A company that maps land and inspects power lines runs its own aircraft and pays for its own repairs. It needs a battery-powered survey drone that takes off and lands vertically from a small pad, then flies its lines on a wing. Most days it carries only a stabilised camera for as long as possible. On some days it carries a heavy sensor for a short flight. Two people bring it to site in a van and put it together there, and damaged parts must be replaceable singly at the company's own bench.

The aircraft must use the company's present battery packs: 44.4 V, 10 Ah, 100 A, each 90 x 210 x 43 mm. It must also take its present camera gimbal, a 138 mm ball of 0.85 kg, fixed by four M3 screws on a 60 mm circle. It works outdoors, in light rain and dust.

The maker is a light-aircraft and drone firm. It machines, prints, moulds, laminates and cuts sheet and wood, assembles electronics, and has regular suppliers for castings, extrusions, composites, springs and finishing.

| Need | Target or limit |
|---|---|
| Yearly volume | 120 aircraft |
| Take-off mass | 30 kg at most, under the operating permit |
| Useful load, gimbal included | 10 kg on a short flight |
| Flight time with the gimbal only | 2 h |
| Mean electrical power on that flight | 1,100 W |
| Survey speed | 90 km/h |
| Span | 4.0 m at most |
| Longest piece in the van | 1.9 m at most |
| Vertical landing speed | 1 m/s at 30 kg |
| Weather | light rain |
| Factory price without packs and gimbal | under US$20,000 |

**Design reasoning**

**Hover for minutes, fly for hours**

At 30 kg the aircraft weighs 294 N. Four 610 mm propellers need about 5.4 kW of battery power to hold that, taking a figure of merit of 0.65 and 85% drive efficiency. Two hours of hover would take 10.8 kWh, or 25 packs, so a plain multicopter is out. Tilting rotors would save a motor, but each tilt joint is a wearing part in the thrust path, and this operator pays for repairs. I choose four fixed lift rotors and a separate cruise propeller.

For cruise I start from 27.8 kg and a lift-to-drag ratio of 12. Drag is then 273 / 12 = 23 N. At 25 m/s and 60% overall efficiency that is about 950 W. Electronics and three minutes of hover bring the mean to about 1,080 W. Two hours at the allowed 1,100 W take 2.2 kWh. Five packs hold 2.22 kWh and leave nothing; six hold 2.66 kWh. Six it is, in three layers of two, and the user leaves packs out to lift more.

A span of 3.6 m with a 420 mm root chord gives about 1.18 m² of wing. At 30 kg and 90 km/h the lift coefficient is 294 / (383 x 1.18) = 0.65, well short of stall at some 1.2.

**Getting a tail past the pusher**

A propeller in the nose would blow over the airspeed probe and camera, so the cruise propeller goes at the stern. A tail on the fuselage would then have to reach round its disc. Two booms at x = ±630 mm carry the lift rotors anyway, so they carry the tail too, as an inverted V with a flat top. The closest blade circles, pusher and rear lift rotor, pass 44 mm apart. With 26 inch propellers they would meet, so I stay at 24 inch with this boom spacing.

The balance point lies 555 mm behind the front rotors, out of 1,190, so each front rotor carries 78 N. That takes about 1,270 W at the shaft, or 2.5 N m at 4,900 rpm. The motors are rated at 2.7 N m and peak at 5, which gives at most about 160 N. Hover leaves 7% on an assumed figure of merit, so their heating must be measured. They are direct-drive outrunners, with no gears to service. They lean 3° outboard, so that unequal thrust also turns the aircraft in yaw.

In cruise the pusher needs about 800 W at its shaft, or 1.4 N m at 5,500 rpm, against 2.5 rated. The ailerons need about 0.35 N m at full deflection (383 Pa x 0.048 m² x 0.064 m x 0.3), against 1.5 N m rated.

**Where the thrust goes**

Each boom has a 25 mm square carbon tube, 1.5 mm thick. A rear rotor at its peak bends it with 160 N x 521 mm = 83 N m at the rear wing screw, about 80 MPa. The boom's shells are only fairings. Milled aluminium seats straddle the tube and posts ring it, bonded and dowelled, and two M6 screws hold the boom to the wing.

The wings slide onto a 35 x 32 mm carbon tube. All four rotors at peak put 320 N x 470 mm = 150 N m into it at the root, near 120 MPa. A second tube stands 30 mm out of the fuselage and sets incidence. The ribs at root and boom are 7075 aluminium, because they pass the boom's pitching moment through a braided sleeve; the other ribs are plywood.

**Skins at this price**

There are 18 skins, shells and hatches on each aircraft, or 2,160 a year. Laminated sandwich would be lighter by about 2 kg with the frames included. But at an assumed two hours of lay-up each, it puts 36 hours of hand work into every aircraft. The price aim decides for polycarbonate, vacuum formed, trimmed on a router and painted. Forming asks for open halves that come off the tool, so fuselage, wings, booms and tail panels split along their widest lines, with glass tape behind the main seams. The wing skins are only 0.5 mm thick and would buckle, so 6 mm foam is bonded inside them.

The frames are laser-cut birch plywood, 3 or 4 mm thick in fuselage and wing, with tabs and slots that locate them before bonding. Brackets, leg sockets and housings are sintered nylon, since 120 sets a year don't repay that many moulds. All four control surfaces are sawn from one hollow ASA profile. They use 2.6 m an aircraft, some 320 m a year, enough to share one die. Tubes, motors, controllers, servos, hinges and connectors are bought.

**Legs that give**

Landing at 1 m/s with 30 kg brings 15 J. All four legs are glass fibre tubes, 20 x 17 mm. With a quarter of the energy, a rear one sees about 315 N across its foot: 315 x 311 / 375 = 260 MPa in the tube and 24 MPa in its nylon socket. One screw frees a broken leg: a rear one's is reached through the stern with the firewall off, a front one's from the belly hatch. The front pair stands 280 mm from the balance point, the rear one 420 mm, and so takes 60% of the energy: 315 x √(0.30 / 0.25 x (311 / 295)³) = 374 N a leg, which is 374 x 295 / 375 = 294 MPa in the tube. Carbon tubes of 20 x 16 mm would be stiffer there. I estimate 700 N for them and 42 MPa in the socket, against some 48 MPa for the nylon, which is too thin. With glass it is 42 x 374 / 700 = 22 MPa.

**Current, leads and stopping**

Hover at 30 kg draws about 125 A, and I allow 190 A in transition. Two packs give 200 A, so two are the fewest that may fly. At 36 V the same power takes 190 x 44.4 / 36 = 234 A, which is too much for two, so the charge at which they must land has to be worked out. Each pack has its own pair of leads. Plus and minus run side by side over the packs to two covered bus bars, and a 200 A fuse guards each wing. Plugs at wing root and boom mate as the parts go together. The leads to the nose and the gimbal lie in clips along both shells, clear of the packs. The airspeed hoses have a loop that lets the probe out. A key switch and a stop button in the nose each open the contactor without the autopilot.

**Building and mending it**

Six of the eight plywood frames, the longerons and the floor are bonded in a jig and fitted with electronics. The left shell goes on, the nose and tail frames go into it, and the right shell closes the body. Wings, booms and tail are built separately. On site the order is joiner, wings, booms, tail, propellers, packs, hatch. The autopilot, fuses and power board face the belly hatch. The power board's four screws lie beyond the hatch's edges, so they need a ball-ended key held at a slant. Each servo sits under its own screwed cover. The stern tray draws out once the firewall is off.

**Check against the brief**

- Take-off mass with gimbal and six packs: met. My first budget was 24.4 kg; the worked-up sum is 16.35 + 6 x 1.76 + 0.85 = 27.8 kg, or some 28.1 with thicker shells, against 30.
- 10 kg load: missed by a little. On two packs the sum is 16.35 + 3.52 + 10 = 29.9 kg, but I expect formed shells to come out thicker, near 30.2 kg. Each aircraft must be weighed and its load cut to suit. For the full 10 kg the airframe must lose over 0.2 kg and whatever the changes below add; which skins to laminate for that, at two hours each, is still to be chosen. Balance also allows only 4 kg on the payload tray; the rest takes the place of missing packs. A heavier sensor in one piece has no mount yet: can the buyer's be split, or must one be drawn?
- Two hours and 1,100 W: to be tested; the estimate is 1,080 W.
- 90 km/h: to be tested. The wing is ample, but at 36 V the pusher's pitch speed is at most 29 m/s, which leaves little thrust margin late in the flight. A propeller with more pitch has to be worked out; the motor has the torque.
- Span: met, 3.6 m of 4.0. Longest piece: met, 1.66 m of 1.9, a wing with its latch pin.
- Landing at 1 m/s: to be tested by dropping. A cracked front socket could tip the aircraft onto turning blades, so the front legs are glass tubes too, and leave their sockets at 22 of some 48 MPa. One leg touching first isn't in these sums, and must be added before the drop.
- Light rain and dust: to be tested. There are drains, a hatch seal and sealed motor controllers, but three open slots in the crown, one above the unsealed radio, and two 6 mm vents above the packs need hoods and dust screens.
- Packs and gimbal: met, two packs abreast take 180.5 of the floor's 188 mm, and the gimbal plate has four holes on a 60 mm circle.
- Replacing parts singly: met for propellers, motors, controllers, servos, electronics and legs, which come off with screws. Met too for the radio antenna, which would take a piece of the belly with it if it were bonded: a nut outside holds it, and with the stern tray out it is drawn inward and leaves by the belly hatch. Missed for skins, frames, ribs and the wing and boom plugs, which are bonded: there the whole wing, boom, tail or fuselage is changed or patched. The plugs must be screwed in instead. Their soldered leads run straight through closed slots in the ribs, so how to give them slack and a way out has to be worked out as well. Would the buyer accept whole assemblies as the smallest spares for the rest?
- Assembly by two people: to be tried on site.
- Volume: the processes suit 120 a year.
- Price: not costed; a full sum against US$20,000 is due before release. Formed skins, laser-cut frames, stock tubes and the shared profile serve it.

Other weak spots remain. The pusher's tips pass 42 mm above the ground, so long grass is out. Seen from above, the stop button is about 220 mm from a front rotor's tip circle. That is too close to reach for with rotors turning, so the contactor also needs a radio stop, worked from outside the circles. How to keep it from tripping in flight has to be worked out. The tail coupling's collar bears on a ring only 18 - 16.15 = 1.85 mm wide; its stress under the tail's load is still to be found. The wings still need a proof load for gusts.

Four changes are still missing from the model below, and all of them must be made before release: lighter skins for the full load, plugs that unscrew and whose leads come free, hoods and screens for slots and vents, and the radio stop.

design.py (build123d, millimetres) builds the pieces and their assembly, and ends with product, the parts list, where each made piece names the folder of its shop programs. Its other words: bodies: what moves as one, the first standing still; joins: how the copies of a body hold; joints: a tree, each at 0 in the pose drawn; stops: copies that meet at the end of a range; loops: pins that close a linkage; springs: their two ends; cables: drawn only; order: each copy with the way it comes from, and how far; show: about six seconds of the product at work; carries: the load of its use; yearly: how many are made in a year; spec: the ratings, loads, sizes and flows of such a product; drives: what moves each axis; tools: tool points with their payload; balances: it walks, flies, swims or balances. Part 1 of 6:

FILE: design.py
"""Fixed-wing VTOL survey drone: four lift rotors on twin booms, a pusher and an inverted V tail.

x runs toward the left wing and y aft. Of each pair of copies the left one comes first.
"""

import math
from functools import cache

from build123d import *


ADD, CUT, KEEP = Mode.ADD, Mode.SUBTRACT, Mode.INTERSECT
SIDES = (1, -1)
UP, DOWN, FRONT, REAR = (0, 0, 1), (0, 0, -1), (0, -1, 0), (0, 1, 0)
SEAM = 0.08  # half the glue line between two shell halves
BOND = 0.12  # glue gap between a shell and its ribs or frames
SLIP = 0.1  # glue gap at tabs, slots and tubes
SKIRT = 6  # a shell's room runs on past its rim by this
LEAN = 0.025  # draft at a shell's rim
TAPE = (20, 0.3)  # glass tape behind the seams, laid in the first half and lapped by the second

HULL = [  # y, half width, keel, crown, fullness below and above
    (-612, 11, 349, 371, 2.0, 2.0),
    (-595, 23, 336, 387, 2.0, 2.0),
    (-560, 40, 315, 413, 2.1, 2.0),
    (-480, 73, 279, 460, 2.3, 2.2),
    (-380, 102, 251, 498, 2.5, 2.4),
    (-260, 124, 229, 524, 2.6, 2.6),
    (-130, 134, 215, 535, 2.7, 2.8),
    (0, 136, 210, 535, 2.7, 3.0),
    (150, 132, 215, 526, 2.7, 3.2),
    (300, 119, 231, 507, 2.7, 3.5),
    (450, 98, 253, 479, 2.6, 3.7),
    (600, 76, 273, 446, 2.5, 3.4),
    (742, 56, 288, 406, 2.2, 2.4),
]
HULL_WALL = 1.0
CREASE = ((445, 41), (500, 43), (585, 46), (650, 50), (700, 55))  # along the rear fuselage's shoulder: y, and the angle round the section
CREASE_HIGH, CREASE_WIDE = 0.6, 3
NOSE_Y, STERN_Y = HULL[0][0], HULL[-1][0]
STUB = [  # wing root fairing: x, gain ahead, behind, above and below, trailing radius, trailing drop
    (60, 27, 90, 17, 75, 13, 16),
    (90, 26, 48, 15, 52, 10, 5),
    (112, 23, 23, 11, 32, 7, 1),
    (128, 17, 10, 7, 17, 5, 0),
    (140, 9, 4, 4, 8, 4, 0),
    (150, 4, 1, 2, 3, 3, 0),
    (160, 1, 0, 1, 1, 3, 0),
]

# Wing
WING_Z, ROOT_X, TIP_X = 468, 160, 1800
ROOT_GAP = 0.3
ROOT_TRAIL, SWEEP = 365, 0.8  # the trailing edge is straight, and sweeps back by this angle
PLAN = [  # x, leading edge, trailing edge's rounding, crests above and below in per cent of the chord
    (160, -55, 0, 9.4, 4.0),
    (375, -33, 0, 8.7, 4.0),
    (630, -6, 0, 8.3, 4.0),
    (900, 24, 0, 8.1, 3.9),
    (1100, 53, 0, 8.0, 3.8),
    (1340, 101, 0, 8.0, 3.8),
    (1500, 140, 0, 8.0, 3.8),
    (1600, 171, 0, 8.0, 3.8),
    (1680, 203, 0, 8.0, 3.8),
    (1730, 233, 0, 8.1, 3.9),
    (1765, 265, 1, 8.3, 4.2),
    (1785, 295, 5, 8.8, 4.9),
    (1796, 323, 14, 10.0, 6.5),
    (1800, 341, 24, 14.0, 11.0),
]
SKIN, NOSE_TAPE = 0.5, 8  # the tape ends so far behind the leading edge
FOAM, FOAM_END, FOAM_BRIDGE = 6, (60, 82), 15  # the skins' cores: thickness, the inner and outer panel's end ahead of the trailing edge, reach of a bridge from the spar
TRAIL_CORE, TIP_CORE = 4, 1788  # solid foam fills the trailing edge to within this, and the tip out to this x
NOSE_WALL, TRAIL_WALL = 1.25, 2  # of the skin's thickness: at the leading edge of tail and root fairing, and at the wing's trailing edge
WING_DRAINS = (3, (230, 780), 45)  # diameter, x, distance from the trailing edge
EDGE, EDGE_BEVEL = 1.0, (1.0, 0.8)  # half the trailing edge's thickness; where its bevel starts, and its length
WEDGE = 78  # the last part of every section is straight
RAKE = {1: 0.16, -1: 0.04}  # slopes of that part, above and below
CREST_AT = 0.3

# Booms
BOOM_X, BOOM_Z, BOOM_WALL = 630, 408, 0.8
BOOM = [  # y, half width, height above and depth below the parting
    (-484, 6, 3, 5),
    (-480, 14, 6, 12),
    (-468, 24, 10, 24),
    (-445, 34, 14, 36),
    (-410, 40, 16, 44),
    (-375, 41, 16, 46),
    (-310, 37, 16, 46),
    (-240, 34, 16, 46),
    (-70, 34, 16, 46),
    (520, 34, 16, 46),
    (690, 34, 16, 46),
    (760, 38, 16, 46),
    (815, 41, 16, 46),
    (860, 39, 16, 46),
    (905, 34, 17, 45),
    (945, 25, 19, 30),
    (975, 21, 20, 21),
    (1000, 20, 20, 20),
]
PYLON = [(-70, 0), (-40, 7), (-10, 23), (20, 31), (60, 29), (110, 28), (200, 32), (280, 38), (340, 40), (400, 27), (460, 8), (520, 0)]  # y, rise toward the wing
ROTOR_Y = (-375, 815)
CANT = 3  # spars and lift rotors lean outboard, for yaw in hover

# Tail
TAIL_Y, TAIL_CHORD, TAIL_Z, TAIL_SLOPE = 1232, 230, 860, 44
TAIL_CREST, TAIL_RAKE, TAIL_SKIN = 13, 0.1, 0.7
KNUCKLE_R, KNUCKLE_LEG = 60, 14
FIN_FOOT = 42  # from the tail tube's axis to the fin's lower end
POD = [(-42, 19.5), (60, 20), (130, 19), (180, 16), (212, 11), (228, 6), (232, 3)]  # y from the tail's leading edge, radius
TAIL_TUBE, POD_DEPTH = (35, 32), 85
TAIL_SPAR, TAIL_SPAR_Y, TAIL_SPAR_GRIP = (16, 14), 52, 21
TAIL_PLY, TAIL_LEAD_Y = 2, 112
FIN_DRAIN = (3, 520, 130)  # diameter, distance apart, place on the chord
FIN_POCKET = -45  # the servo's place, from the middle of the fin downward

# Drives
LIFT_MOTOR = dict(bell=82, base=62, foot=26, high=46, circle=50)
CRUISE_MOTOR = dict(bell=98, base=70, foot=12, high=66, circle=44)
SEAT_Z, THRUST_Z = 400, 347
PROP_R, HUB_D, HUB_H, HUB_CIRCLE, PILOT_D = 305, 46, 10, 23, 10
CLAMP_D, CLAMP_H = 48, 3
LIFT_BLADE = [(16, 30, 0), (40, 45, 8), (70, 53, 13), (110, 54, 15), (170, 50, 11), (230, 41, 8), (275, 29, 7), (297, 16, 6), (PROP_R, 6, 6)]  # radius, chord, angle
PUSHER_BLADE = [(16, 24, 0), (40, 24, 18), (70, 32, 29), (110, 40, 24), (170, 40, 16), (230, 32, 12), (275, 21, 10), (297, 12, 9), (PROP_R, 5, 9)]
PUSHER_ANGLE = 15
ESC, ESC_HOLES, ESC_Y = (38, 76, 16), (31, 56), (-175, 615)  # the lift controllers hang under the spars; their fins stand 8 below the keel, in the rotors' wash
ESC_SOCKETS, ESC_FIN, NUT_STRIP = (32, 7), 7, (38, 8, 4)  # two rows of three sockets

# Legs, gimbal, probe and antennas
LEGS = [(-100, 256, 42), (600, 174, 25)]  # y, x of the foot, angle from upright
LEG_D, LEG_BORE, FOOT_R = 20, 17, 13
LEG_FAIRING = [(20, 25, 29), (300, 30, 46)]  # along the leg, thickness, chord
SOCKET_IN, SOCKETS, LEG_KEY = 11, [(38, 61), (36, 54)], (3, 4)  # diameter and length, front and rear
LEG_SCREW_AT, LEG_HEAD_AT, LEG_NUT_AT = 30, 17.5, 14.8  # along the socket; behind and ahead of its axis
YOKE_HALF, YOKE_FLANGE, YOKE_WEBS, LEG_FRAMES = 60, 3, (6, 10), ("leg", "tail")
GIMBAL_Y, BALL_Z, BALL_R, BALL_HALF = -292, 157, 69, 46
CHEEK_SLOT = (9, 30, 56, 47)  # in the gimbal yoke's flanks: width, length, x of its floor, height over the ball's centre
GIMBAL_BASE, GIMBAL_PAN_Z, GIMBAL_CIRCLE, GIMBAL_HOLE = 80, 229, 60, 90
PROBE_D, PROBE_LENGTH, PROBE_DROOP, PROBE_Z = 4, 84, 13, 357
PROBE_BODY, PROBE_GROOVE = (10, -10, 4), (9, -6, 3.4)  # diameter and ends; diameter, place and width
PROBE_TAIL, PROBE_PITCH, HOSE_WAY = (2, 7), 4.4, 8.4  # both hoses come out with the probe, through the bush
DOME_AT, DOME_D, DOME_TOP = (60, 14), 74, 556
RADOME_AT, RADOME, RADOME_TOP = (-30, 4), (46, 52), 558
ANTENNA_SCREWS = {"dome": 28, "radome": 21.5}
DIPOLE, WHIP, WHIP_AT = (8, 52), (8, 95), (24, 520)  # the control link's antenna stands in the radome, the data link's under the right shell

# Openings in the fuselage
HATCH = [(18, -473), (44, -469), (68, -448), (82, -410), (103, -310), (113, -200), (113, -110), (103, -58), (78, -37), (50, -33)]  # half its outline; both ends are straight
HATCH_GAP = 0.7
HATCH_SCREWS, HATCH_GRIP = [(72, -86), (-72, -86), (0, -122)], (60, -44, 26, 6)
HATCH_TONGUE = (20, -466)
SEAL, SEAL_SQUEEZE, SEAL_LAP = 2, 0.9, (5, 9)  # the hatch's sponge seal laps the opening's edge by so much across and along
BELLY_HATCH, BELLY_SCREWS = (58, 135, 410), (32, 145, 400)  # half width or x, front, rear
VENTS, VENT_WIDTH = [(522, 542), (560, 600), (616, 660)], 9
VENT_D, BAY_VENT, WING_VENT, RIGHT_VENT = 6, (72, 77), (186, 338), (4, 580, 268)  # the last, with its diameter, in the right wing only
DRAINS = [(14, -525), (14, 50), (20, 470)]

PLY, THIN_PLY = 4, 3
FRAME_Y = dict(nose=-505, gimbal=-385, bay=-215, leg=-122, main=96, rear=268, aft=432, tail=578)
ROOT_RELIEF = dict(main=(130, 438), rear=(115, 450))  # where a frame passes the root fairing's crease
FIREWALL_Y, FIREWALL = 738.5, 3
STERN_RING, STERN_BORE, STERN_CIRCLE = 5, 96, 105
LONGERON, LONGERON_X, SILL_Z = (10, 8), 66, 289
FLOOR_HALF, BAY_HALF = 94, 74
DECK_Z, DECK_HALF, DAMPER, DAMPER_PITCH = 268, 56, (12, 15), 84
TRAY_Z, TRAY_HALF, TAB_X, TAB_WIDTH = 444, 74, 36, 20
STERN_TRAY_Z, STERN_TRAY, STERN_TRAY_HALF, STERN_TAB = 362, 3, 28, 14
TRAY_PLAY, TRAY_BUFFER = 3, (10, 16, 4)  # a foam pad takes up the stern tray's end play
CENTRE_RIB_X, STUB_RIB_X = 82, 157.9
PACK, LAYERS, PACK_BACK, STRAP_Y, STRAP = (90, 210, 43), 3, 93.8, -57, (38, 1.2)  # the strap's buckle lies under the hatch
KEEPER, KEEPER_X, KEEPER_PAD, GUIDE = (24, 52, 3), 58, (20, 38, 4), (14, 20)  # the packs' rear ends slide under two keepers and between four guides
PACK_PLUGS, PACK_STOP, STOP_SLOT, STOP_SCREW_AT = 8, (30, 90, 120), (14, 54), 50  # the stop's width, foot and height; its slots and screws, ahead of the packs
LOOM_Z, LOOM_PITCH, LOOM_OFF, LOOM_X = 375, 3.6, 4, 115  # the leads to the nose lie flat along both shells, clear of the packs' way
CLIP, CLIP_Y, GIMBAL_CLIP = (27, 6.5, 8, 6), (-30, -275, -340), (-250, 320)  # span, depth, width and foot; the clips' places
LOOM_END = CLIP_Y[-1] - 2 * CLIP[2]

# Payload station behind the packs, loaded through the belly hatch
PAYLOAD_Y, PAYLOAD_TRAY, PAYLOAD_SCREWS, PAYLOAD_HOLES = 206, (114, 104, 3), (102, 76), (66, 66)
PAYLOAD_WINDOW, PAYLOAD_RAIL = (92, (140, 250)), (88, 8, 4)
CAMERA_PORT, CAMERA_GLASS, CAMERA_Z, BEZEL_D = 60, (64, 1.5), 227, 69
PAYLOAD_SOCKET, PAYLOAD_SOCKET_Y = (40, 18, 14), 118

# Avionics: width, length, height and place. They hang under their tray, facing the belly hatch
EAR = 4  # what a unit's screws clamp
BUS_Y, BUS_ROWS, BUS_BAR, BUS_BLOCK = 204, (-34, 0, 30), (112, 12, 5), 8  # rows: minus bar, plus bar, fuse studs
BUS_TERMINALS, BUS_SCREWS = (-48, -30, 10, 48), (-10, 29)  # for a wing, the cruise motor, the battery and the other wing; the minus bar lies end for end
BUS_PILLAR_X, BUS_COVER, BUS_DEPTH = 62, (136, 96, 1), 36
FUSE, FUSE_BODY = (41, 12, 1), (16, 8)  # MIDI bolt-down fuse, M5 holes 30 apart
LUGS = {"Cable lug": (12, 2, 8.5, 27, 0), "Angled lug": (14, 2.4, 10.5, 30, 15), "Cruise lug": (10, 1.2, 6, 21, 15)}  # palm's width and thickness, barrel, reach from the hole, rise
RECEIVER, RECEIVER_AT = (28, 40, 12), (-46, 124)
AUTOPILOT, AUTOPILOT_Y, AUTOPILOT_HOLES = (94, 44, 30), 298, (76, 28)
GEL_MOUNT = (12, 20, 7)  # diameter, height and waist; on four of 0.8 N/mm the autopilot bounces at 29 Hz, against 80 Hz of the rotors
BOARD, BOARD_Y, BOARD_HOLES, SPACER = (168, 102, 1.6), 376, (158, 92), 12
BOARD_R, BOARD_IN, BUCK_X, BUCK_OUT_Y = 4, [(-33, 46.5), (44, 46.5)], range(-66, 67, 22), -35
RADIO, RADIO_Y, CRUISE_ESC_Y = (46, 70, 18), 505, 630
RANGEFINDER, RANGEFINDER_Y = (54, 26, 22), 286
AIRSPEED, AIRSPEED_Z = (30, 22, 12), 385
COMPASS, COMPASS_Z = (36, 20, 10), 415

# Battery circuit: width, height, depth and place on a frame's front face
CONTACTOR, CONTACTOR_AT = (76, 40, 24), (-6, 494)
SENSOR, SENSOR_AT = (44, 28, 18), (60, 490)
FUSE_BOX, FUSE_BOX_AT = (36, 22, 22), (-68, 487)
MAIN_PLUG, MAIN_PLUG_AT, KEY_D = (22, 40, 22), (-76, 392), 14  # key and stop button stand out of the nose's right flank, clear of all rotors
ARMING, ARMING_AT, STOP_D = (22, 40, 28), (-76, 350), 22

# Wing structure
JOINERS = [dict(y=120, z=476, tube=(35, 32), sleeve=(38, 35.15), centre=(36.5, 35.15), rib=4), dict(y=255, z=474.5, tube=(16, 13), sleeve=(18, 16.15), centre=(18, 16.15), rib=1)]  # its sleeves in wing and fuselage, and the first rib that it doesn't pass
INCIDENCE_PIN = 30  # the rear joiner is bonded in the fuselage and stands so far out, so that only the root rib bears on it
RIB_X = [161.8, 300, 440, 618.9, 641.1, 845, 952, 1100, 1350, 1605]
BOOM_RIBS, BOOM_RIB, ROOT_RIB = (3, 4), 2, 3
METAL_RIBS, RIB_END, RIB_RIMS = (0, *BOOM_RIBS), 30, (6, 3.5)  # ribs end so far ahead of the trailing edge; the rim round a window in plywood and in metal
TONGUE = 16  # the spar's two webs end in tongues, so that no metal rib is slotted from its edge
SLEEVE_COLLAR = (20, 50, 42)  # at both ends of the main wing sleeve, which carries the boom's pitching moment as a torsion tube
SPAR_Y, SPAR_SWEEP, CAP = 147, 4, (12, 1.5)
CABLE_WAY, PLUG_GAP = (213, 476, 46, 17), 0.5  # y, z, length, height; the latch closes before the plugs' faces meet
PLUG, PLUG_POLES, PLUG_GUIDES = (48, 20, 3), 23, 37  # length, width and corner radius, at the boom
ROOT_PLUG, ROOT_PLUG_Y = (48, 16, 7.9), 206  # round-ended, so that its window has no corner in the root rib
BOOM_WAY = (36, 12)  # the cables' slot in the inner boom rib
BOOM_PLUG_Z, BOOM_PLUG_HIGH, AILERON_LEAD_Y = 456, 16, 244
LEAD_SLEEVE = ((7, 5), 30)  # diameters and length; it keeps the aileron's lead off the metal ribs
BOLT_Y, HARDPOINT, HARDPOINT_Z, WELL_D, WELL_Z = (80, 294), (20, 25), 450, 12, 461
GROOVES, GROOVE_LEAD = (12.2, 13.5), 1  # the front groove places the boom; the rear one leaves its post free
DOWEL, HARDPOINT_DOWELS, HARDPOINT_DOWEL_Z = 3, 18, 472

# Wing latch
LATCH_X, LATCH_Y, LATCH_Z = 148, 167, 481
BUTTON, BUTTON_TOP = (11, 44), 513
LATCH_PIN, LATCH_GROOVE, LATCH_PLATE, LATCH_TRAVEL, LATCH_FLANGE = 8, 5, (16, 2), 2.6, (13, 1.5)
LATCH_FLOOR, LATCH_SPRING, LATCH_DOWEL_Z, LATCH_TOP = 460, (5, 0.5, 9, 13), 472, 499

# Control surfaces
SURFACE, SURFACE_GAP, HINGE_GAP = 64, 2, (1.6, 0.8)  # the gap, ahead of the hinge's axis and behind it
HINGE, HINGE_EYE, HINGES = (15, 13, 1), (3, 1.2), ((5, 180), (4, 156))
HINGE_DEPTH, HINGE_POCKET, WIPER_R, SURFACE_WALL = 1.6, (19, 14.5), 12, 1
RAIL, RAIL_END = 3, 3  # the hinge rail's thickness, and its edge ahead of the hinge
WEB_AHEAD = 14  # the rear web, from the hinge
AILERON_RIBS, AILERON_HORN_X, HORN_SCREW_Y = (5, 9), 882, 22
AILERON_DRAIN = (14, 10)  # outboard of the horn, behind the hinge
HORN, ARM, LINK, LINK_PIN = 8.5, 8, (67, 5, 2), 2
POCKET_AHEAD, LINK_X, SERVO_AXIS = 122, -15, (-8, 8.1)
SERVO, SERVO_X, SERVO_LUGS = (32.5, 35.5, 15), -6, (10, 22)
COVER, COVER_SCREWS, SERVO_FRAME = (77, 57, 1), (68, 36), (101, 68, 7)

# Boom structure
BOOM_SPAR, BOOM_SPAR_Z, BOOM_SPAR_Y = (25, 1.5, 2.5), 382.5, (-408, 914)
FORMER_Y, CARRIER_Y, CARRIER = (-230, -110, 560, 670), (866, 904), 10
POST, POST_GROOVE, COLLAR_WALL = (14, 12), 3, 3
SEAT_CHEEK, SEAT_BORE, SEAT_DOWELS = (22, 19), 22, 12
PYLON_WINDOW, BOOM_ACCESS = (19.5, 62, 312), 13
BOOM_TAPE = (-370, 940, 7)  # its ends, and its lap on each shell
COUPLING_Y, COUPLING_THREAD, COUPLING_BORE, SHANK = BOOM[-1][0], (38, 1.5), 16, (20, 140)
CONE_MOUTH, CONE_ANGLE = (15, 17), 30  # the seat's radius and place; its half angle frees it at a friction of up to 0.57
SPIGOT, SPIGOT_LAND, SPIGOT_PLAY = 21, (-8, -3), 0.1  # the cone's nose runs in a short land, which bears the tail's moment with the seat
CONE_FLANGE, CONE_PLUG, COLLAR_D, COLLAR_LIP, COLLAR_FLOAT = (17.6, 20.6), 44, 42, 2.5, 11.5  # the collar slides back clear of its thread, so that both cones seat first
COLLAR_RING, RING_GROOVE, THREAD_RELIEF = (35, 1.5), (36, 2.5, 4.5), (35.6, 5.5, 8.5)  # the socket's two grooves: diameter and ends


# ---------------------------------------------------------------- curves and sculpted bodies

def sin(degrees):
    return math.sin(math.radians(degrees))


def cos(degrees):
    return math.cos(math.radians(degrees))


def tan(degrees):
    return math.tan(math.radians(degrees))


def steps(a, b, count):
    return [a + (b - a) * k / count for k in range(count + 1)]


def root(f, low, high):
    """Where f changes its sign between low and high."""
    rising = f(high) > f(low)
    for _ in range(40):
        middle = (low + high) / 2
        low, high = (low, middle) if (f(middle) > 0) == rising else (middle, high)
    return middle


def fair(rows):
    """A fair curve through rows that never overshoots them, as a function of their first column."""
    gaps = [b[0] - a[0] for a, b in zip(rows, rows[1:])]
    rates = [[(v - u) / h for u, v in zip(a[1:], b[1:])] for a, b, h in zip(rows, rows[1:], gaps)]
    inner = [[3 * (g + h) / ((2 * h + g) / p + (h + 2 * g) / q) if p * q > 0 else 0 for p, q in zip(a, b)] for a, b, g, h in zip(rates, rates[1:], gaps, gaps[1:])]
    slopes = [[1.5 * r - 0.5 * s for r, s in zip(rates[0], inner[0])], *inner, [1.5 * r - 0.5 * s for r, s in zip(rates[-1], inner[-1])]]

    def at(x):
        for end in (0, -1):
            if (x - rows[end][0]) * (1 if end else -1) >= 0:
                return [v + s * (x - rows[end][0]) for v, s in zip(rows[end][1:], slopes[end])]
        k = max(i for i, row in enumerate(rows) if row[0] <= x)
        return [blend((x - rows[k][0]) / gaps[k], a, b, p * gaps[k], q * gaps[k]) for a, b, p, q in zip(rows[k][1:], rows[k + 1][1:], slopes[k], slopes[k + 1])]
    return at


def blend(t, a, b, leaving=0.0, arriving=0.0):
    return (1 + 2 * t) * (1 - t) ** 2 * a + t * (1 - t) ** 2 * leaving + t * t * (3 - 2 * t) * b + t * t * (t - 1) * arriving


def inset(curve, x, wall, ways):
    """A row's sizes, each moved its way by a wall that is measured square to the surface."""
    return [v + way * wall * math.hypot(1, b - a) for v, a, b, way in zip(curve(x), curve(x - 0.5), curve(x + 0.5), ways)]


def oval(angle, start, end, high, full_start, full_end):
    """A point (across, up) of half a full oval: angle -90 at start, 0 at its crest, 90 at end."""
    n = full_start + (full_end - full_start) * (1 + sin(angle)) / 2
    r = (abs(cos(angle)) ** n + abs(sin(angle)) ** n) ** (-1 / n)
    up = (high - SEAM) * r * cos(angle)
    return (start + end) / 2 + ((end - start) / 2 - LEAN * up) * r * sin(angle), SEAM + up


def spline(points):
    return Edge.make_spline([Vector(p) for p in points], parameters=list(range(len(points))))


def half_section(points, place, skirt, bevel=0.0):
    """A curve from rim to rim, closed along the parting, or by a drafted skirt beyond it."""
    (first, _), (last, _) = points[0], points[-1]
    flare = math.copysign(0.05 * SKIRT, last - first)
    closing = [(last + flare, -SKIRT), (first - flare, -SKIRT)] if skirt else [(last + bevel, SEAM)] * (points[-1][1] > 2 * SEAM)
    corners = [place(*p) for p in (points[-1], *closing, points[0])]
    return Wire([spline([place(*p) for p in points]), *(Edge.make_line(a, b) for a, b in zip(corners, corners[1:]))])


hull_row, stub_row, plan_row, boom_row, pylon_row = (fair(rows) for rows in (HULL, STUB, PLAN, BOOM, PYLON))


def hull_point(y, angle, wall=0.0):
    """(x, z) on the fuselage's left side; angle -90 is the keel and 90 the crown."""
    half, keel, crown, below, above = inset(hull_row, y, wall, (-1, 1, -1, 0, 0))
    return oval(angle, keel, crown, half, below, above)[::-1]


def hull_z(x, y, side=1, wall=0.0):
    """Height of the fuselage's top (side 1) or belly (side -1)."""
    return hull_point(y, root(lambda a: hull_point(y, a, wall)[0] - max(abs(x), SEAM), 0, 90 * side), wall)[1]


def hull_x(y, z, wall=0.0):
    """Half the fuselage's width at a height."""
    return hull_point(y, root(lambda a: hull_point(y, a, wall)[1] - z, -90, 90), wall)[0]


def on_hull(x, y, side=1, wall=0.0):
    """A place on the fuselage's top or belly, z outward and y aft."""
    slope_x, slope_y = ((hull_z(x + dx, y + dy, side, wall) - hull_z(x - dx, y - dy, side, wall)) / 4 for dx, dy in ((2, 0), (0, 2)))
    normal = Vector(-slope_x, -slope_y, 1).normalized() * side
    return Plane((x, y, hull_z(x, y, side, wall)), Vector(0, 1, slope_y).cross(normal), normal).location


@cache
def hull_body(wall=0.0):
    """The left half of the fuselage; with a wall, the room in it."""
    stations = [NOSE_Y + (STERN_Y - NOSE_Y) * (0.12 * t + 0.88 * blend(t, 0, 1, 0, 0.7)) for t in steps(0, 1, 32)]
    stations = [NOSE_Y - 2, *stations, STERN_Y + SKIRT] if wall else stations
    return Solid.make_loft([half_section([hull_point(y, a, wall)[::-1] for a in steps(-90, 90, 24)], lambda z, x, y=y: (x, y, z), bool(wall)) for y in stations])


def hull_patch(start, end, level, side, wall=0.0):
    """The fuselage's top above a level, or its belly below it, across both halves."""
    wires = []
    for y in steps(start, end, 12):
        first = root(lambda a: hull_point(y, a, wall)[1] - level, -90, 90)
        left = [hull_point(y, a, wall) for a in steps(first, 90 * side, 10)]
        points = [(x, y, z) for x, z in left[:-1]] + [(0, y, left[-1][1])] + [(-x, y, z) for x, z in left[-2::-1]]
        wires.append(Wire([spline(points), Edge.make_line(points[-1], points[0])]))
    return Solid.make_loft(wires)


def foil(ahead, chord, crest, rake, edge):
    """Height of one face of a section, at a distance ahead of its trailing edge."""
    straight, peak = min(WEDGE, 0.36 * chord), (1 - CREST_AT) * chord
    if ahead <= straight:
        return edge + rake * ahead
    if ahead < peak:
        return blend((ahead - straight) / (peak - straight), edge + rake * straight, crest, rake * (peak - straight))
    s = max(1 - ahead / chord, 0)
    return crest * (2.969 * math.sqrt(s) - 1.26 * s - 3.516 * s ** 2 + 2.843 * s ** 3 - 1.015 * s ** 4)  # NACA four-digit nose


def foil_points(height, lead, trail, count=22):
    """From the leading to the trailing edge, closer together round the nose."""
    places = [lead + (trail - lead) * (1 - cos(a)) for a in steps(0, 90, count)]
    return [(y, max(height(y), SEAM)) for y in places]


def trailing_edge(x):
    return ROOT_TRAIL + (x - ROOT_X) * tan(SWEEP)


def wing_row(x):
    lead, rounding, upper, lower = plan_row(x)
    trail = trailing_edge(x) - rounding
    return lead, trail, upper * (trail - lead) / 100, lower * (trail - lead) / 100


def wing_edges(x, wall=0.0):
    return inset(wing_row, x, wall, (1, -TRAIL_WALL))


def wing_height(x, y, side, wall=0.0):
    """Distance of the upper (1) or lower (-1) skin from the chord plane."""
    lead, _, upper, lower = inset(wing_row, x, wall, (1, -1, -1, -1))
    trail = wing_row(x)[1]
    return foil(trail - y, trail - lead, upper if side > 0 else lower, RAKE[side], EDGE - wall)


@cache
def wing_body(side, wall=0.0):
    """The left wing above or below its chord plane; with a wall, the room in it."""
    start, end = ROOT_X + ROOT_GAP - SKIRT * bool(wall), TIP_X - wall
    stations = [end - (end - start) * (0.03 * t + 0.97 * blend(t, 0, 1, 0, 1.6) ** 1.15) for t in steps(1, 0, 30)]
    sections = [foil_points(lambda y: wing_height(x, y, side, wall), lead, trail - EDGE_BEVEL[0] * (not wall)) for x in stations for lead, trail in [wing_edges(x, wall)]]
    return Solid.make_loft([half_section(points, lambda y, h, x=x: (x, y, side * h), bool(wall), EDGE_BEVEL[1]) for x, points in zip(stations, sections)])


def stub_section(x, wall=0.0):
    """The root fairing at x: y, and height over the chord plane."""
    lead, trail, *crests = wing_row(ROOT_X)
    ahead, behind, above, below, radius, drop = inset(stub_row, x, wall, (-NOSE_WALL, -1, -1, -1, -1, 0))
    front, back = lead - ahead, trail + behind + stub_row(x)[4] - radius
    faces = []
    for side, crest, gain in zip(SIDES, crests, (above, below)):
        points = []
        for y, h in foil_points(lambda y: wing_height(ROOT_X, y, side), lead, trail, 14):
            s, share = (y - lead) / (trail - lead), (h - EDGE) / (crest - EDGE)
            rise = h * (1 + gain / crest) if s < CREST_AT else h + gain * share + (radius - EDGE) * (1 - share)
            points.append((front + s * (back - front), side * rise * (s > 0) - drop * s))
        faces.append(points)
    outline = faces[0][::-1] + faces[1][1:]
    return Wire([spline(outline), Edge.make_three_point_arc(outline[-1], (back + 0.8 * radius, -drop), outline[0])])


@cache
def stub_body(wall=0.0):
    """The fairing that carries the wing's root section into the fuselage; with a wall, the room in it."""
    start, end = STUB[0][0], ROOT_X - SEAM
    stations = [start + (end - start) * blend(t, 0, 1, 1.4, 0.5) for t in steps(0, 1, 11)] + [end + SKIRT] * (wall > 0)
    return Solid.make_loft([Plane((x, 0, WING_Z), (0, 1, 0), (1, 0, 0)) * stub_section(x, wall) for x in stations])


def boom_sizes(y):
    half, above, below = boom_row(y)
    return half, above + (pylon_row(y)[0] if PYLON[0][0] < y < PYLON[-1][0] else 0), below


def boom_point(y, angle, side, wall=0.0):
    """(x, distance from the parting) on a boom's top (1) or belly (-1); it is round at both ends."""
    half, above, below = inset(boom_sizes, y, wall, (-1, -1, -1))
    full = 2 + (0.9 if side > 0 else 0.6) * blend(min(max(min(y - BOOM[0][0], BOOM[-2][0] - y) / 90, 0), 1), 0, 1)
    return oval(angle, -half, half, above if side > 0 else below, full, full)


@cache
def boom_body(side, wall=0.0):
    start, end = BOOM[0][0] + wall, BOOM[-1][0]
    nose = [start + d for d in (0, 1.5, 4, 8, 14, 22, 34, 50, 70)]
    stations = nose + steps(start + 95, 880, 42) + steps(900, end, 8) + [end + SKIRT] * bool(wall)
    rows = [[(x, h + wall / 2 * (abs(a) > 89)) for a in steps(-90, 90, 14) for x, h in [boom_point(y, a, side, wall)]] for y in stations]  # the room's skirt starts just inside the rim
    return Solid.make_loft([half_section(row, lambda x, h, y=y: (x, y, side * h), bool(wall)) for y, row in zip(stations, rows)])


def tail_height(y, wall=0.0):
    return foil(TAIL_CHORD - y, TAIL_CHORD - NOSE_WALL * wall, TAIL_CREST - wall, TAIL_RAKE, EDGE - wall)


def tail_half(length, wall=0.0):
    """Half a tail panel, centred along x; with a wall, the room in it."""
    points = foil_points(lambda y: tail_height(y, wall), NOSE_WALL * wall, TAIL_CHORD - (wall or EDGE_BEVEL[0]))
    outline = half_section(points, lambda y, h: (-length / 2, y, h), bool(wall), EDGE_BEVEL[1])
    return Solid.extrude(Face(outline), (length, 0, 0))


def tail_section(wall=0.0, end=TAIL_CHORD):
    """The whole section in the XY plane, x along the chord; it is cut off square at end."""
    upper = foil_points(lambda y: tail_height(y, wall), NOSE_WALL * wall, end)[1:]
    points = upper[::-1] + [(NOSE_WALL * wall, 0)] + [(y, -h) for y, h in upper]
    return Face(Wire([spline(points), Edge.make_line(points[-1], points[0])]))


def blade(rows, hand):
    """One propeller blade along +x; hand 1 turns anticlockwise about +z."""
    row, wires = fair(rows), []
    for r in [rows[0][0] + (PROP_R - rows[0][0]) * blend(t, 0, 1, 0.8, 0.15) for t in steps(0, 1, 13)]:
        chord, angle = row(r)
        thick = max(0.085 * chord, 9 - 0.1 * (r - rows[0][0]), 0.9)
        loop = [(chord / 2 * cos(a), thick / 2 * sin(a) * (1 + 0.35 * cos(a)) + 0.03 * chord * sin(a) ** 2 * min(r / 90, 1) ** 2) for a in steps(-160, 160, 12)]
        points = [Vector(r, hand * (u * cos(angle) - v * sin(angle)), u * sin(angle) + v * cos(angle)) for u, v in loop]
        wires.append(Wire([spline(points), Edge.make_line(points[-1], points[0])]))
    return Solid.make_loft(wires)


# ---------------------------------------------------------------- features

def block(xs, ys, zs, mode=ADD):
    with Locations(tuple(sum(span) / 2 for span in (xs, ys, zs))):
        Box(*(abs(b - a) for a, b in (xs, ys, zs)), mode=mode)


def rod(d, start, end, at=(0, 0, 0), along=(0, 0, 1), mode=ADD):
    """A cylinder or a hole, from start to end on the line through at."""
    with Locations(Plane(Vector(at) + Vector(along).normalized() * (start + end) / 2, z_dir=along)):
        Cylinder(d / 2, abs(end - start), mode=mode)


def rods(d, start, end, places, mode=ADD):
    with Locations(*((x, y, (start + end) / 2) for x, y in places)):
        Cylinder(d / 2, abs(end - start), mode=mode)


def turned(profile, mode=ADD):
    """Revolves corners (radius, z) about z."""
    revolve(Face(Wire.make_polygon([(r, 0, z) for r, z in profile])), Axis.Z, mode=mode)


def prism(face, start, end, mode=ADD):
    extrude(Pos(0, 0, start) * face, end - start, dir=(0, 0, 1), mode=mode)


def area(xs, ys, radius=0.0):
    """A rectangle as a face, with rounded corners if it has a radius."""
    face = Face.make_rect(abs(xs[1] - xs[0]), abs(ys[1] - ys[0]))
    return Pos(sum(xs) / 2, sum(ys) / 2) * (face.fillet_2d(radius, face.vertices()) if radius else face)


def window(xs, ys, radius=0.0):
    add(area(xs, ys, radius), mode=CUT)


def holes(d, places):
    with Locations(*places):
        Circle(d / 2, mode=CUT)


def about(middle, size):
    return middle - size / 2, middle + size / 2


def corners(width, length, x=0.0, y=0.0):
    return [(u, v) for u in about(x, width) for v in about(y, length)]


def pair(width, x=0.0, y=0.0):
    return [(u, y) for u in about(x, width)]


def circle_of(d, count=4, first=45):
    return [(d / 2 * cos(a), d / 2 * sin(a)) for a in steps(first, first + 360, count)[:-1]]


def bounded(*edges):
    """A face from curves in order; straight lines close the gaps between them."""
    gaps = [Edge.make_line(a @ 1, b @ 0) for a, b in zip(edges, (*edges[1:], edges[0])) if (a @ 1 - b @ 0).length > 1e-6]
    face = Face(Wire([*edges, *gaps]))
    return face if face.normal_at().Z > -0.5 else -face


def plate(sketch, thickness):
    """A flat piece, half of it on each side of the XY plane."""
    with BuildPart() as piece:
        extrude(sketch, thickness / 2, dir=(0, 0, 1), both=True)
    return piece.part


def other_hand(piece):
    with BuildPart() as mirrored:
        add(piece)
        mirror(about=Plane.YZ, mode=Mode.REPLACE)
    return mirrored.part


def across(place, symmetric="x"):
    """The matching place on the right side, for a piece that is symmetric along its own x or z."""
    plane = Plane(place)
    origin, x, z = (Vector(-v.X, v.Y, v.Z) for v in (plane.origin, plane.x_dir, plane.z_dir))
    return (Plane(origin, -x, z) if symmetric == "x" else Plane(origin, x, -z)).location


def both(*places, symmetric="x"):
    return [*places, *(across(p, symmetric) for p in places)]


def point(place, *at):
    return list((place * Pos(*at)).position)


def way(place, *along):
    return list(Vector(point(place, *along)) - place.position)


# ---------------------------------------------------------------- places that follow from the sizes

FLIP, OVER, AFT, FORWARD, OUTBOARD = Rot(180, 0, 0), Rot(0, 180, 0), Rot(-90, 0, 0), Rot(90, 0, 0), Rot(0, 90, 0)
RIBWISE = Plane.YZ.location
FLOOR_Z = SILL_Z + SLIP + PLY
LONGERON_Z = SILL_Z - LONGERON[0] / 2
BUS_FACE = BUS_BLOCK + BUS_BAR[2]
PACK_FRONT = PACK_BACK - PACK[1] + PACK_PLUGS
PACK_TOP = FLOOR_Z + LAYERS * PACK[2]
RING_Y = FIREWALL_Y - (FIREWALL + STERN_RING) / 2
GIMBAL_TOP = DECK_Z + PLY + DAMPER[1]
SPAR_TOP = BOOM_SPAR_Z + BOOM_SPAR[0] / 2
PROBE = Pos(0, NOSE_Y, PROBE_Z) * Rot(90 + PROBE_DROOP, 0, 0)
PROBE_LOCK = PROBE * Pos(-PROBE_GROOVE[0] / 2, 0, PROBE_GROOVE[1]) * Rot(0, -90, 0)  # on the groove's floor, z toward the right flank
CRUISE = Pos(0, FIREWALL_Y + FIREWALL / 2, THRUST_Z) * AFT
SPAR = Pos(ROOT_X, SPAR_Y, WING_Z) * Rot(0, 0, SPAR_SWEEP)
COUPLING = Pos(BOOM_X, COUPLING_Y, BOOM_Z) * AFT
TUBE_START = CONE_FLANGE[1] + COLLAR_LIP + COLLAR_FLOAT
CANTED = Pos(0, 0, BOOM_Z) * Rot(0, CANT, 0) * Pos(0, 0, -BOOM_Z)  # in the left boom
SPAR_DOWEL_Y = [*BOLT_Y, *CARRIER_Y, *(y for rotor in ROTOR_Y for y in about(rotor, SEAT_DOWELS))]

TAIL_RISE = (TAIL_Z - BOOM_Z) / sin(TAIL_SLOPE)
CORNER_X = BOOM_X - TAIL_RISE * cos(TAIL_SLOPE)
KNUCKLE_REACH = KNUCKLE_R * tan(TAIL_SLOPE / 2) + KNUCKLE_LEG
FIN_LENGTH = TAIL_RISE - FIN_FOOT - KNUCKLE_REACH - 2 * BOND
TOP_LENGTH = 2 * (CORNER_X - KNUCKLE_REACH - BOND)
TAIL_FOOT = Pos(BOOM_X, TAIL_Y, BOOM_Z) * Rot(0, TAIL_SLOPE, 0)
FIN = TAIL_FOOT * Pos(-FIN_FOOT - BOND - FIN_LENGTH / 2, 0, 0)
TAILPLANE = Pos(0, TAIL_Y, TAIL_Z)
FIN_RIB_X = [*about(0, FIN_LENGTH - TAIL_PLY), *about(FIN_POCKET, 104), 140]


def rib_thickness(k):
    return BOOM_RIB if k in BOOM_RIBS else THIN_PLY if k else ROOT_RIB


def joiner_end(joiner):
    return RIB_X[joiner["rib"]] - rib_thickness(joiner["rib"]) / 2 - SLIP if joiner is JOINERS[0] else ROOT_X + INCIDENCE_PIN


def spar_y(x):
    return SPAR_Y + (x - ROOT_X) * tan(SPAR_SWEEP)


@cache
def leg(k):
    """The place of a leg's foot, z up the leg, and how far up it meets the fuselage."""
    y, x, angle = LEGS[k]
    meets = root(lambda s: FOOT_R + s * cos(angle) - hull_z(min(x - s * sin(angle), hull_row(y)[0] - 1), y, -1), 250, 325)
    return Pos(x, y, FOOT_R) * Rot(0, -angle, 0), round(meets)


def socket_place(k):
    return leg(k)[0] * Pos(0, 0, leg(k)[1] + SOCKET_IN)


def leg_screws(k):
    """On the axes of a pair of legs, z aft."""
    return both(socket_place(k) * Pos(0, 0, LEG_SCREW_AT) * AFT)


def limber_hole(k):
    """It lets water pass a leg frame and its yoke."""
    return 0, round(hull_row(FRAME_Y[LEG_FRAMES[k]])[1]) + 15


class Control:
    """Hinge, servo pocket and linkage of one surface. base lies on the trailing edge, in the chord plane, at the pocket."""

    def __init__(self, base, rake, skin, lower, ends, hinges):
        self.base, self.skin, self.ends, self.hinges = base, skin, ends, hinges
        self.slope = math.degrees(math.atan(rake))
        self.edge = base * Pos(0, 0, EDGE) * Rot(-self.slope, 0, 0)
        self.hinge = self.edge * Pos(LINK_X, -SURFACE, -HINGE_DEPTH)
        lean = (lower(0, POCKET_AHEAD - 34) - lower(0, POCKET_AHEAD + 34)) / 68
        level = max(lower(x, POCKET_AHEAD - y) - lean * y for x in about(0, SERVO_FRAME[0]) for y in steps(-34, 34, 8)) + BOND
        self.pocket = base * Pos(0, -POCKET_AHEAD, level) * Rot(math.degrees(math.atan(lean)), 0, 0)
        self.horn_pin = self.hinge * Pos(0, 0, -HORN)
        self.servo = self.pocket * Pos(LINK_X, *SERVO_AXIS)
        turn = root(lambda a: ((self.servo * Rot(a, 0, 0) * Pos(0, 0, ARM)).position - self.horn_pin.position).length - LINK[0], -40, 40)
        self.arm = self.servo * Rot(turn, 0, 0)
        self.arm_pin = self.arm * Pos(0, 0, ARM)
        self.link = Plane(self.arm_pin.position, self.horn_pin.position - self.arm_pin.position, way(base, 1, 0, 0)).location

    def ahead(self, y, z=0.0):
        """How far ahead of the trailing edge a point of the hinge's frame lies."""
        return -(self.base.inverse() * self.hinge * Pos(0, y, z)).position.Y

    def link_height(self, ahead):
        a, b = ((self.base.inverse() * pin).position for pin in (self.arm_pin, self.horn_pin))
        return a.Z + (b.Z - a.Z) * (-ahead - a.Y) / (b.Y - a.Y)


POCKET_X = AILERON_HORN_X - LINK_X
AILERON = Control(Pos(POCKET_X, trailing_edge(POCKET_X), WING_Z) * Rot(0, 0, SWEEP), RAKE[1], SKIN,
                  lambda x, d: -wing_height(POCKET_X + x, trailing_edge(POCKET_X + x) - d, -1, SKIN),
                  [RIB_X[k] + s * THIN_PLY / 2 - POCKET_X for k, s in zip(AILERON_RIBS, SIDES)], HINGES[0])
RUDDER = Control(FIN * Pos(FIN_POCKET, TAIL_CHORD, 0), TAIL_RAKE, TAIL_SKIN, lambda x, d: -tail_height(TAIL_CHORD - d, TAIL_SKIN), about(-FIN_POCKET, FIN_LENGTH), HINGES[1])
CONTROLS = (AILERON, RUDDER)
WEB = SURFACE + WEB_AHEAD  # from the trailing edge to the rear web's aft face


# ---------------------------------------------------------------- fuselage

def hatch_outline(grow=0.0, grow_along=None):
    middle, half = (HATCH[0][1] + HATCH[-1][1]) / 2, (HATCH[-1][1] - HATCH[0][1]) / 2
    left = [Vector(x + grow, y + (grow_along or grow) * max(min(2 * (y - middle) / half, 1), -1)) for x, y in HATCH]
    return bounded(*(Edge.make_spline([Vector(s * p.X, p.Y) for p in left[::s]], tangents=[Vector(s, 0), Vector(-s, 0)], scale=False) for s in SIDES))


def hatch_grips():
    x, y, length, width = HATCH_GRIP
    return [area(about(s * x, length), about(y - 4, width), 2.9) for s in SIDES]


def belly_outline(grow=0.0):
    half, front, back = BELLY_HATCH
    return area(about(0, 2 * (half + grow)), (front - grow, back + grow), 22 + grow)


def top_openings():
    button = area(about(LATCH_X, BUTTON[0] + 1), about(LATCH_Y, BUTTON[1] + 1), 4)
    return [hatch_outline(HATCH_GAP), button, *(area(about(0, VENT_WIDTH), ys, 4) for ys in VENTS)]


def belly_openings():
    return [belly_outline(HATCH_GAP), Face(Wire.make_circle(GIMBAL_HOLE / 2, Plane((0, GIMBAL_Y, 0))))]


def antenna_screws(name, wall=0.0):
    """The two screws under an antenna housing, fore and aft, on the skin's outer or inner face."""
    x, y = DOME_AT if name == "dome" else RADOME_AT
    return [on_hull(x, y + s * ANTENNA_SCREWS[name]) * Pos(0, 0, -wall) for s in SIDES]


def switch_place(size, at):
    """Where a switch on the gimbal frame passes the skin, z outward."""
    y = FRAME_Y["gimbal"] - PLY / 2 - size[2] / 2
    return Pos(-hull_x(y, at[1]), y, at[1]) * Rot(0, -90, 0)


def whip_place():
    return across(on_hull(*WHIP_AT, -1))

def shell_holes(side):
    """Drilled holes of a fuselage shell, as (diameter, place) with z outward."""
    name = "dome" if side > 0 else "radome"
    legs = [(LEG_D + 1, leg(k)[0] * Pos(0, 0, leg(k)[1]) * FLIP) for k in range(2)]
    mirrored = [(d, place if side > 0 else across(place)) for d, place in (*legs, (VENT_D, on_hull(*BAY_VENT)), *((VENT_D, on_hull(x, y, -1)) for x, y in DRAINS))]
    right = [(KEY_D + 1, switch_place(MAIN_PLUG, MAIN_PLUG_AT)), (STOP_D + 1, switch_place(ARMING, ARMING_AT)), (WHIP[0] + 0.2, whip_place()), (4, PROBE_LOCK * Pos(0, 0, 10))]
    return [*mirrored, *((3.4, place) for place in antenna_screws(name)), (10, on_hull(*(DOME_AT if side > 0 else RADOME_AT))), *right * (side < 0)]


def crease_body(wall=0.0):
    """A fine ridge, formed with the shell; with a wall, the room in it."""
    angle, sections = fair(CREASE), []
    for y in steps(CREASE[0][0], CREASE[-1][0], 10):
        a, middle, b = (Vector(x, y, z) for turn in (-1, 0, 1) for x, z in [hull_point(y, angle(y)[0] + turn, wall)])
        along = (b - a).normalized()
        out = along.cross(Vector(0, -1, 0))
        sections.append(Wire.make_polygon([middle + out * CREASE_HIGH, *(middle - out * CREASE_HIGH + along * s * CREASE_WIDE for s in SIDES)]))
    return Solid.make_loft(sections)


@cache
def fuselage_blank():
    with BuildPart() as shell:
        add(hull_body())
        add(stub_body())
        add(crease_body())
        add(hull_body(HULL_WALL).fuse(stub_body(HULL_WALL)), mode=CUT)
        add(crease_body(HULL_WALL), mode=CUT)
        for face in top_openings():
            prism(face, 400 if face.area > 1000 or face.center().Y > 500 else 490, 600, CUT)
        for face in belly_openings():
            prism(face, 150, 300, CUT)
    return shell.part


def fuselage_shell(side):
    with BuildPart() as shell:
        add(fuselage_blank() if side > 0 else other_hand(fuselage_blank()))
        for d, place in shell_holes(side):
            rod(d, -9, 9, place.position, way(place, 0, 0, 1), CUT)
    return shell.part


def make_left_shell():
    return fuselage_shell(1)


def make_right_shell():
    return fuselage_shell(-1)


def hatch_screws(wall=0.0):
    return [on_hull(x, y) * Pos(0, 0, -wall) for x, y in HATCH_SCREWS]


def belly_screws(wall=0.0):
    """The four screws of the belly hatch; y of each points to the hatch's near end."""
    x, front, back = BELLY_SCREWS
    return [on_hull(s * x, y, -1) * Rot(0, 0, turn) * Pos(0, 0, -wall) for s in SIDES for y, turn in ((front, 180), (back, 0))]


def hatch_patch(wall=0.0):
    return hull_patch(HATCH[0][1] - 12 - wall, HATCH[-1][1] + 22 + wall, 412 - 3 * wall, 1, wall)


def belly_patch(wall=0.0):
    return hull_patch(BELLY_HATCH[1] - 20 - wall, BELLY_HATCH[2] + 20 + wall, 290 + 3 * wall, -1, wall)


def make_hatch():
    with BuildPart() as hatch:
        add(hatch_patch())
        add(hatch_patch(HULL_WALL), mode=CUT)
        prism(hatch_outline(), 400, 600, KEEP)
        for face in hatch_grips():
            prism(face, 480, 600, CUT)
        for place in hatch_screws():
            rod(3.4, -5, 5, place.position, way(place, 0, 0, 1), CUT)
    return hatch.part


def belly_windows():
    """For the rangefinder, and for the payload's camera."""
    return [area(about(0, 36), about(RANGEFINDER_Y, 19), 9), Face(Wire.make_circle(CAMERA_PORT / 2, Plane((0, PAYLOAD_Y, 0))))]


def make_belly_hatch():
    with BuildPart() as hatch:
        add(belly_patch())
        add(belly_patch(HULL_WALL), mode=CUT)
        prism(belly_outline(), 150, 300, KEEP)
        for face in belly_windows():
            prism(face, 150, 300, CUT)
        for place in belly_screws():
            rod(3.4, -5, 5, place.position, way(place, 0, 0, 1), CUT)
    return hatch.part


def make_camera_bezel():
    """Bonded inside the belly hatch, it holds the camera's window level."""
    port, rebate, outer, top = CAMERA_PORT / 2, CAMERA_GLASS[0] / 2 + 0.3, BEZEL_D / 2, CAMERA_Z + CAMERA_GLASS[1] + 0.5
    with BuildPart() as bezel:
        with BuildSketch(Plane((0, PAYLOAD_Y, 0), (1, 0, 0), (0, -1, 0))):
            Polygon((port, 200), (outer, 200), (outer, top), (rebate, top), (rebate, CAMERA_Z), (port, CAMERA_Z), align=None)
        revolve(axis=Axis((0, PAYLOAD_Y, 0), UP))
        add(belly_patch(HULL_WALL + BOND), mode=KEEP)
    return bezel.part


def make_hatch_tab():
    """Bonded under a shell's edge, it carries an insert for the belly hatch."""
    with BuildPart() as tab:
        with BuildSketch(Plane.XZ):
            with BuildLine():
                ThreePointArc((-6, -0.25), (0, 0), (6, -0.25))
                Polyline((6, -0.25), (6, -6), (-6, -6), (-6, -0.25))
            make_face()
        extrude(amount=15, both=True)
        rod(4, -7, 1, (0, -9, 0), mode=CUT)
    return tab.part


def make_hatch_tongue():
    """Bonded under the hatch, it hooks under the seal and the shell's edge."""
    hook = -SEAL - 0.1
    with BuildPart() as tongue:
        with BuildSketch(Plane.YZ):
            Polygon((-16, hook - 4), (-4, -9), (10, -9), (24, -3), (24, 0), (6, 0), (3, -6), (-3, -6), (-10, hook), (-14, hook), (-16, hook - 1.5), align=None)
        extrude(amount=4, both=True)
    return tongue.part


def make_hatch_seal():
    """Bonded under the opening's edge, it is the hatch's land; at the rear it also closes the grips."""
    y, width = HATCH_GRIP[1], HATCH_GRIP[3]
    with BuildPart() as seal:
        add(hatch_patch(HULL_WALL - SEAL_SQUEEZE))
        prism(hatch_outline(-1), 400, 600, KEEP)
        add(hatch_patch(HULL_WALL + BOND))
        add(hatch_patch(HULL_WALL + BOND + SEAL), mode=CUT)
        prism(hatch_outline(*SEAL_LAP), 400, 600, KEEP)
        prism(hatch_outline(-SEAL_LAP[0]) & area((-200, 200), (NOSE_Y, y - 2 * width)), 400, 600, CUT)
    return seal.part


def make_hatch_bracket():
    back = FRAME_Y["leg"] + PLY / 2 + SLIP
    with BuildPart() as bracket:
        block(about(0, 2 * HATCH_SCREWS[0][0] + 4), (back, back + 3), (508, 515))
        for place in hatch_screws(HULL_WALL + 2.5 * BOND):
            x, y, z = point(place, 0, 0, -8)
            block(about(x, 8), (back, back + 3), (496, max(z, 515)))
            if y > back:
                block(about(x, 7), (back, y), (505, 513))
            rod(11, -11, 0, place.position, way(place, 0, 0, 1))
            rod(4, -9, 1, place.position, way(place, 0, 0, 1), CUT)
    return bracket.part


def hull_tape(side, start, end):
    """Behind the seam along the crown (1) or the keel (-1)."""
    sections = []
    for y in steps(start, end, 4 + round((end - start) / 40)):
        outer, inner = (spline([(x, y, hull_z(x, y, side, HULL_WALL + BOND + depth)) for x in steps(*about(0, TAPE[0]), 4)[::way_round]]) for depth, way_round in ((0, 1), (TAPE[1], -1)))
        sections.append(bounded(outer, inner))
    with BuildPart() as tape:
        loft(sections)
        for ys in VENTS * (side > 0 and end > 0):
            prism(area(about(0, VENT_WIDTH + 1), (ys[0] - 0.5, ys[1] + 0.5), 4), 400, 600, CUT)
    return tape.part


HULL_TAPES = {  # side and ends
    "Nose crown tape": (1, NOSE_Y + 16, HATCH[0][1] - SEAL_LAP[1] - 1),
    "Crown tape": (1, HATCH[-1][1] + SEAL_LAP[1] + 1, RING_Y - STERN_RING),
    "Nose keel tape": (-1, NOSE_Y + 16, GIMBAL_Y - GIMBAL_HOLE / 2 - 1),
    "Keel tape": (-1, GIMBAL_Y + GIMBAL_HOLE / 2 + 1, BELLY_HATCH[1] - 2),
    "Stern keel tape": (-1, BELLY_HATCH[2] + 2, RING_Y - STERN_RING),
}


def hull_outline(y, thickness=PLY, gap=BOND):
    """The room in the fuselage, as the outline of a frame."""
    middle = sum(hull_row(y)[1:3]) / 2
    left = [min((hull_point(v, a, HULL_WALL + gap) for v in about(y, thickness)), key=lambda p: math.hypot(p[0], p[1] - middle)) for a in steps(-90, 90, 24)]
    left = [(0, left[0][1]), *left[1:-1], (0, left[-1][1])]
    return bounded(spline(left), spline([(-x, z) for x, z in left[::-1]]))


def taped_outline(y, thickness=PLY, gap=BOND):
    """The same, with flats for the tapes on keel and crown."""
    flats = [side * min(side * hull_z(TAPE[0] / 2 + 1, v, side, HULL_WALL + 2 * BOND + TAPE[1]) for v in about(y, thickness)) for side in (-1, 1)]
    return hull_outline(y, thickness, gap) & area((-200, 200), flats)


def seal_seat(y):
    """A frame's top is lowered for the hatch's seal."""
    half = (hatch_outline(*SEAL_LAP) & area((0, 200), about(y, PLY))).bounding_box().max.X + 0.3
    level = min(hull_z(half, v, 1, HULL_WALL + SEAL + 2 * BOND) for v in about(y, PLY))
    add(area((-200, 200), (level, 600)) - hull_outline(y, gap=SEAL + 2 * BOND), mode=CUT)


def longeron_notches():
    for x in about(0, 2 * LONGERON_X):
        window(about(x, LONGERON[0] + 2 * SLIP), (LONGERON_Z, SILL_Z + 2))
    holes(LONGERON[0] + 2 * SLIP, pair(2 * LONGERON_X, y=LONGERON_Z))


def tab_slots(z, thickness, x=TAB_X):
    for middle in about(0, 2 * x):
        window(about(middle, TAB_WIDTH + 2 * SLIP), (z - SLIP, z + max(thickness, THIN_PLY) + SLIP))


def tabs(start, end, x=TAB_X):
    for middle in about(0, 2 * x):
        add(area(about(middle, TAB_WIDTH), (start, end)))


def wing_frame_cuts(name):
    """Slots for the centre ribs, and reliefs at the root fairings."""
    for x in about(0, 2 * CENTRE_RIB_X):
        window(about(x, PLY + 2 * SLIP), about(CABLE_WAY[1], 16 + 2 * SLIP))
    x, z = ROOT_RELIEF[name]
    holes(18, pair(2 * x, y=z))


def yoke_holes(k):
    holes(4.5, [(p.position.X, p.position.Z) for p in leg_screws(k)])
    holes(14, [limber_hole(k)])


def loom_notches(name, sides=SIDES):
    """In a frame's rim, for the leads along the shell."""
    x = hull_x(FRAME_Y[name], LOOM_Z, HULL_WALL) - 2 * LOOM_OFF
    for s in sides:
        window((s * x, s * 200), about(LOOM_Z, CLIP[0]), 3)


def unit_holes(size, x=0.0, y=0.0):
    """The two screw holes of a small bought unit, on its longer axis."""
    return pair(size[0] - 12, x, y) if size[0] > size[1] else [(x, v) for v in about(y, size[1] - 12)]


def make_nose_frame():
    with BuildSketch() as frame:
        add(taped_outline(FRAME_Y["nose"]))
        window((-34, 34), (316, 366), 18)
        for s in SIDES:
            window((s * 24, s * 44), (374, 408), 9)
        holes(3.4, unit_holes(AIRSPEED, 0, AIRSPEED_Z) + unit_holes(COMPASS, 0, COMPASS_Z))
    return plate(frame.sketch, PLY)


def make_gimbal_frame():
    with BuildSketch() as frame:
        add(taped_outline(FRAME_Y["gimbal"]))
        seal_seat(FRAME_Y["gimbal"])
        window((-66, 66), (290, 470), 46)
        holes(3.4, unit_holes(MAIN_PLUG, *MAIN_PLUG_AT) + unit_holes(ARMING, *ARMING_AT))
        for x, z in (MAIN_PLUG_AT, ARMING_AT):
            window(about(x, 11), about(z, 13), 4)  # the switches' leads plug in from behind
        loom_notches("gimbal", SIDES[:1])
        tab_slots(DECK_Z, PLY, TAB_WIDTH)
    return plate(frame.sketch, PLY)
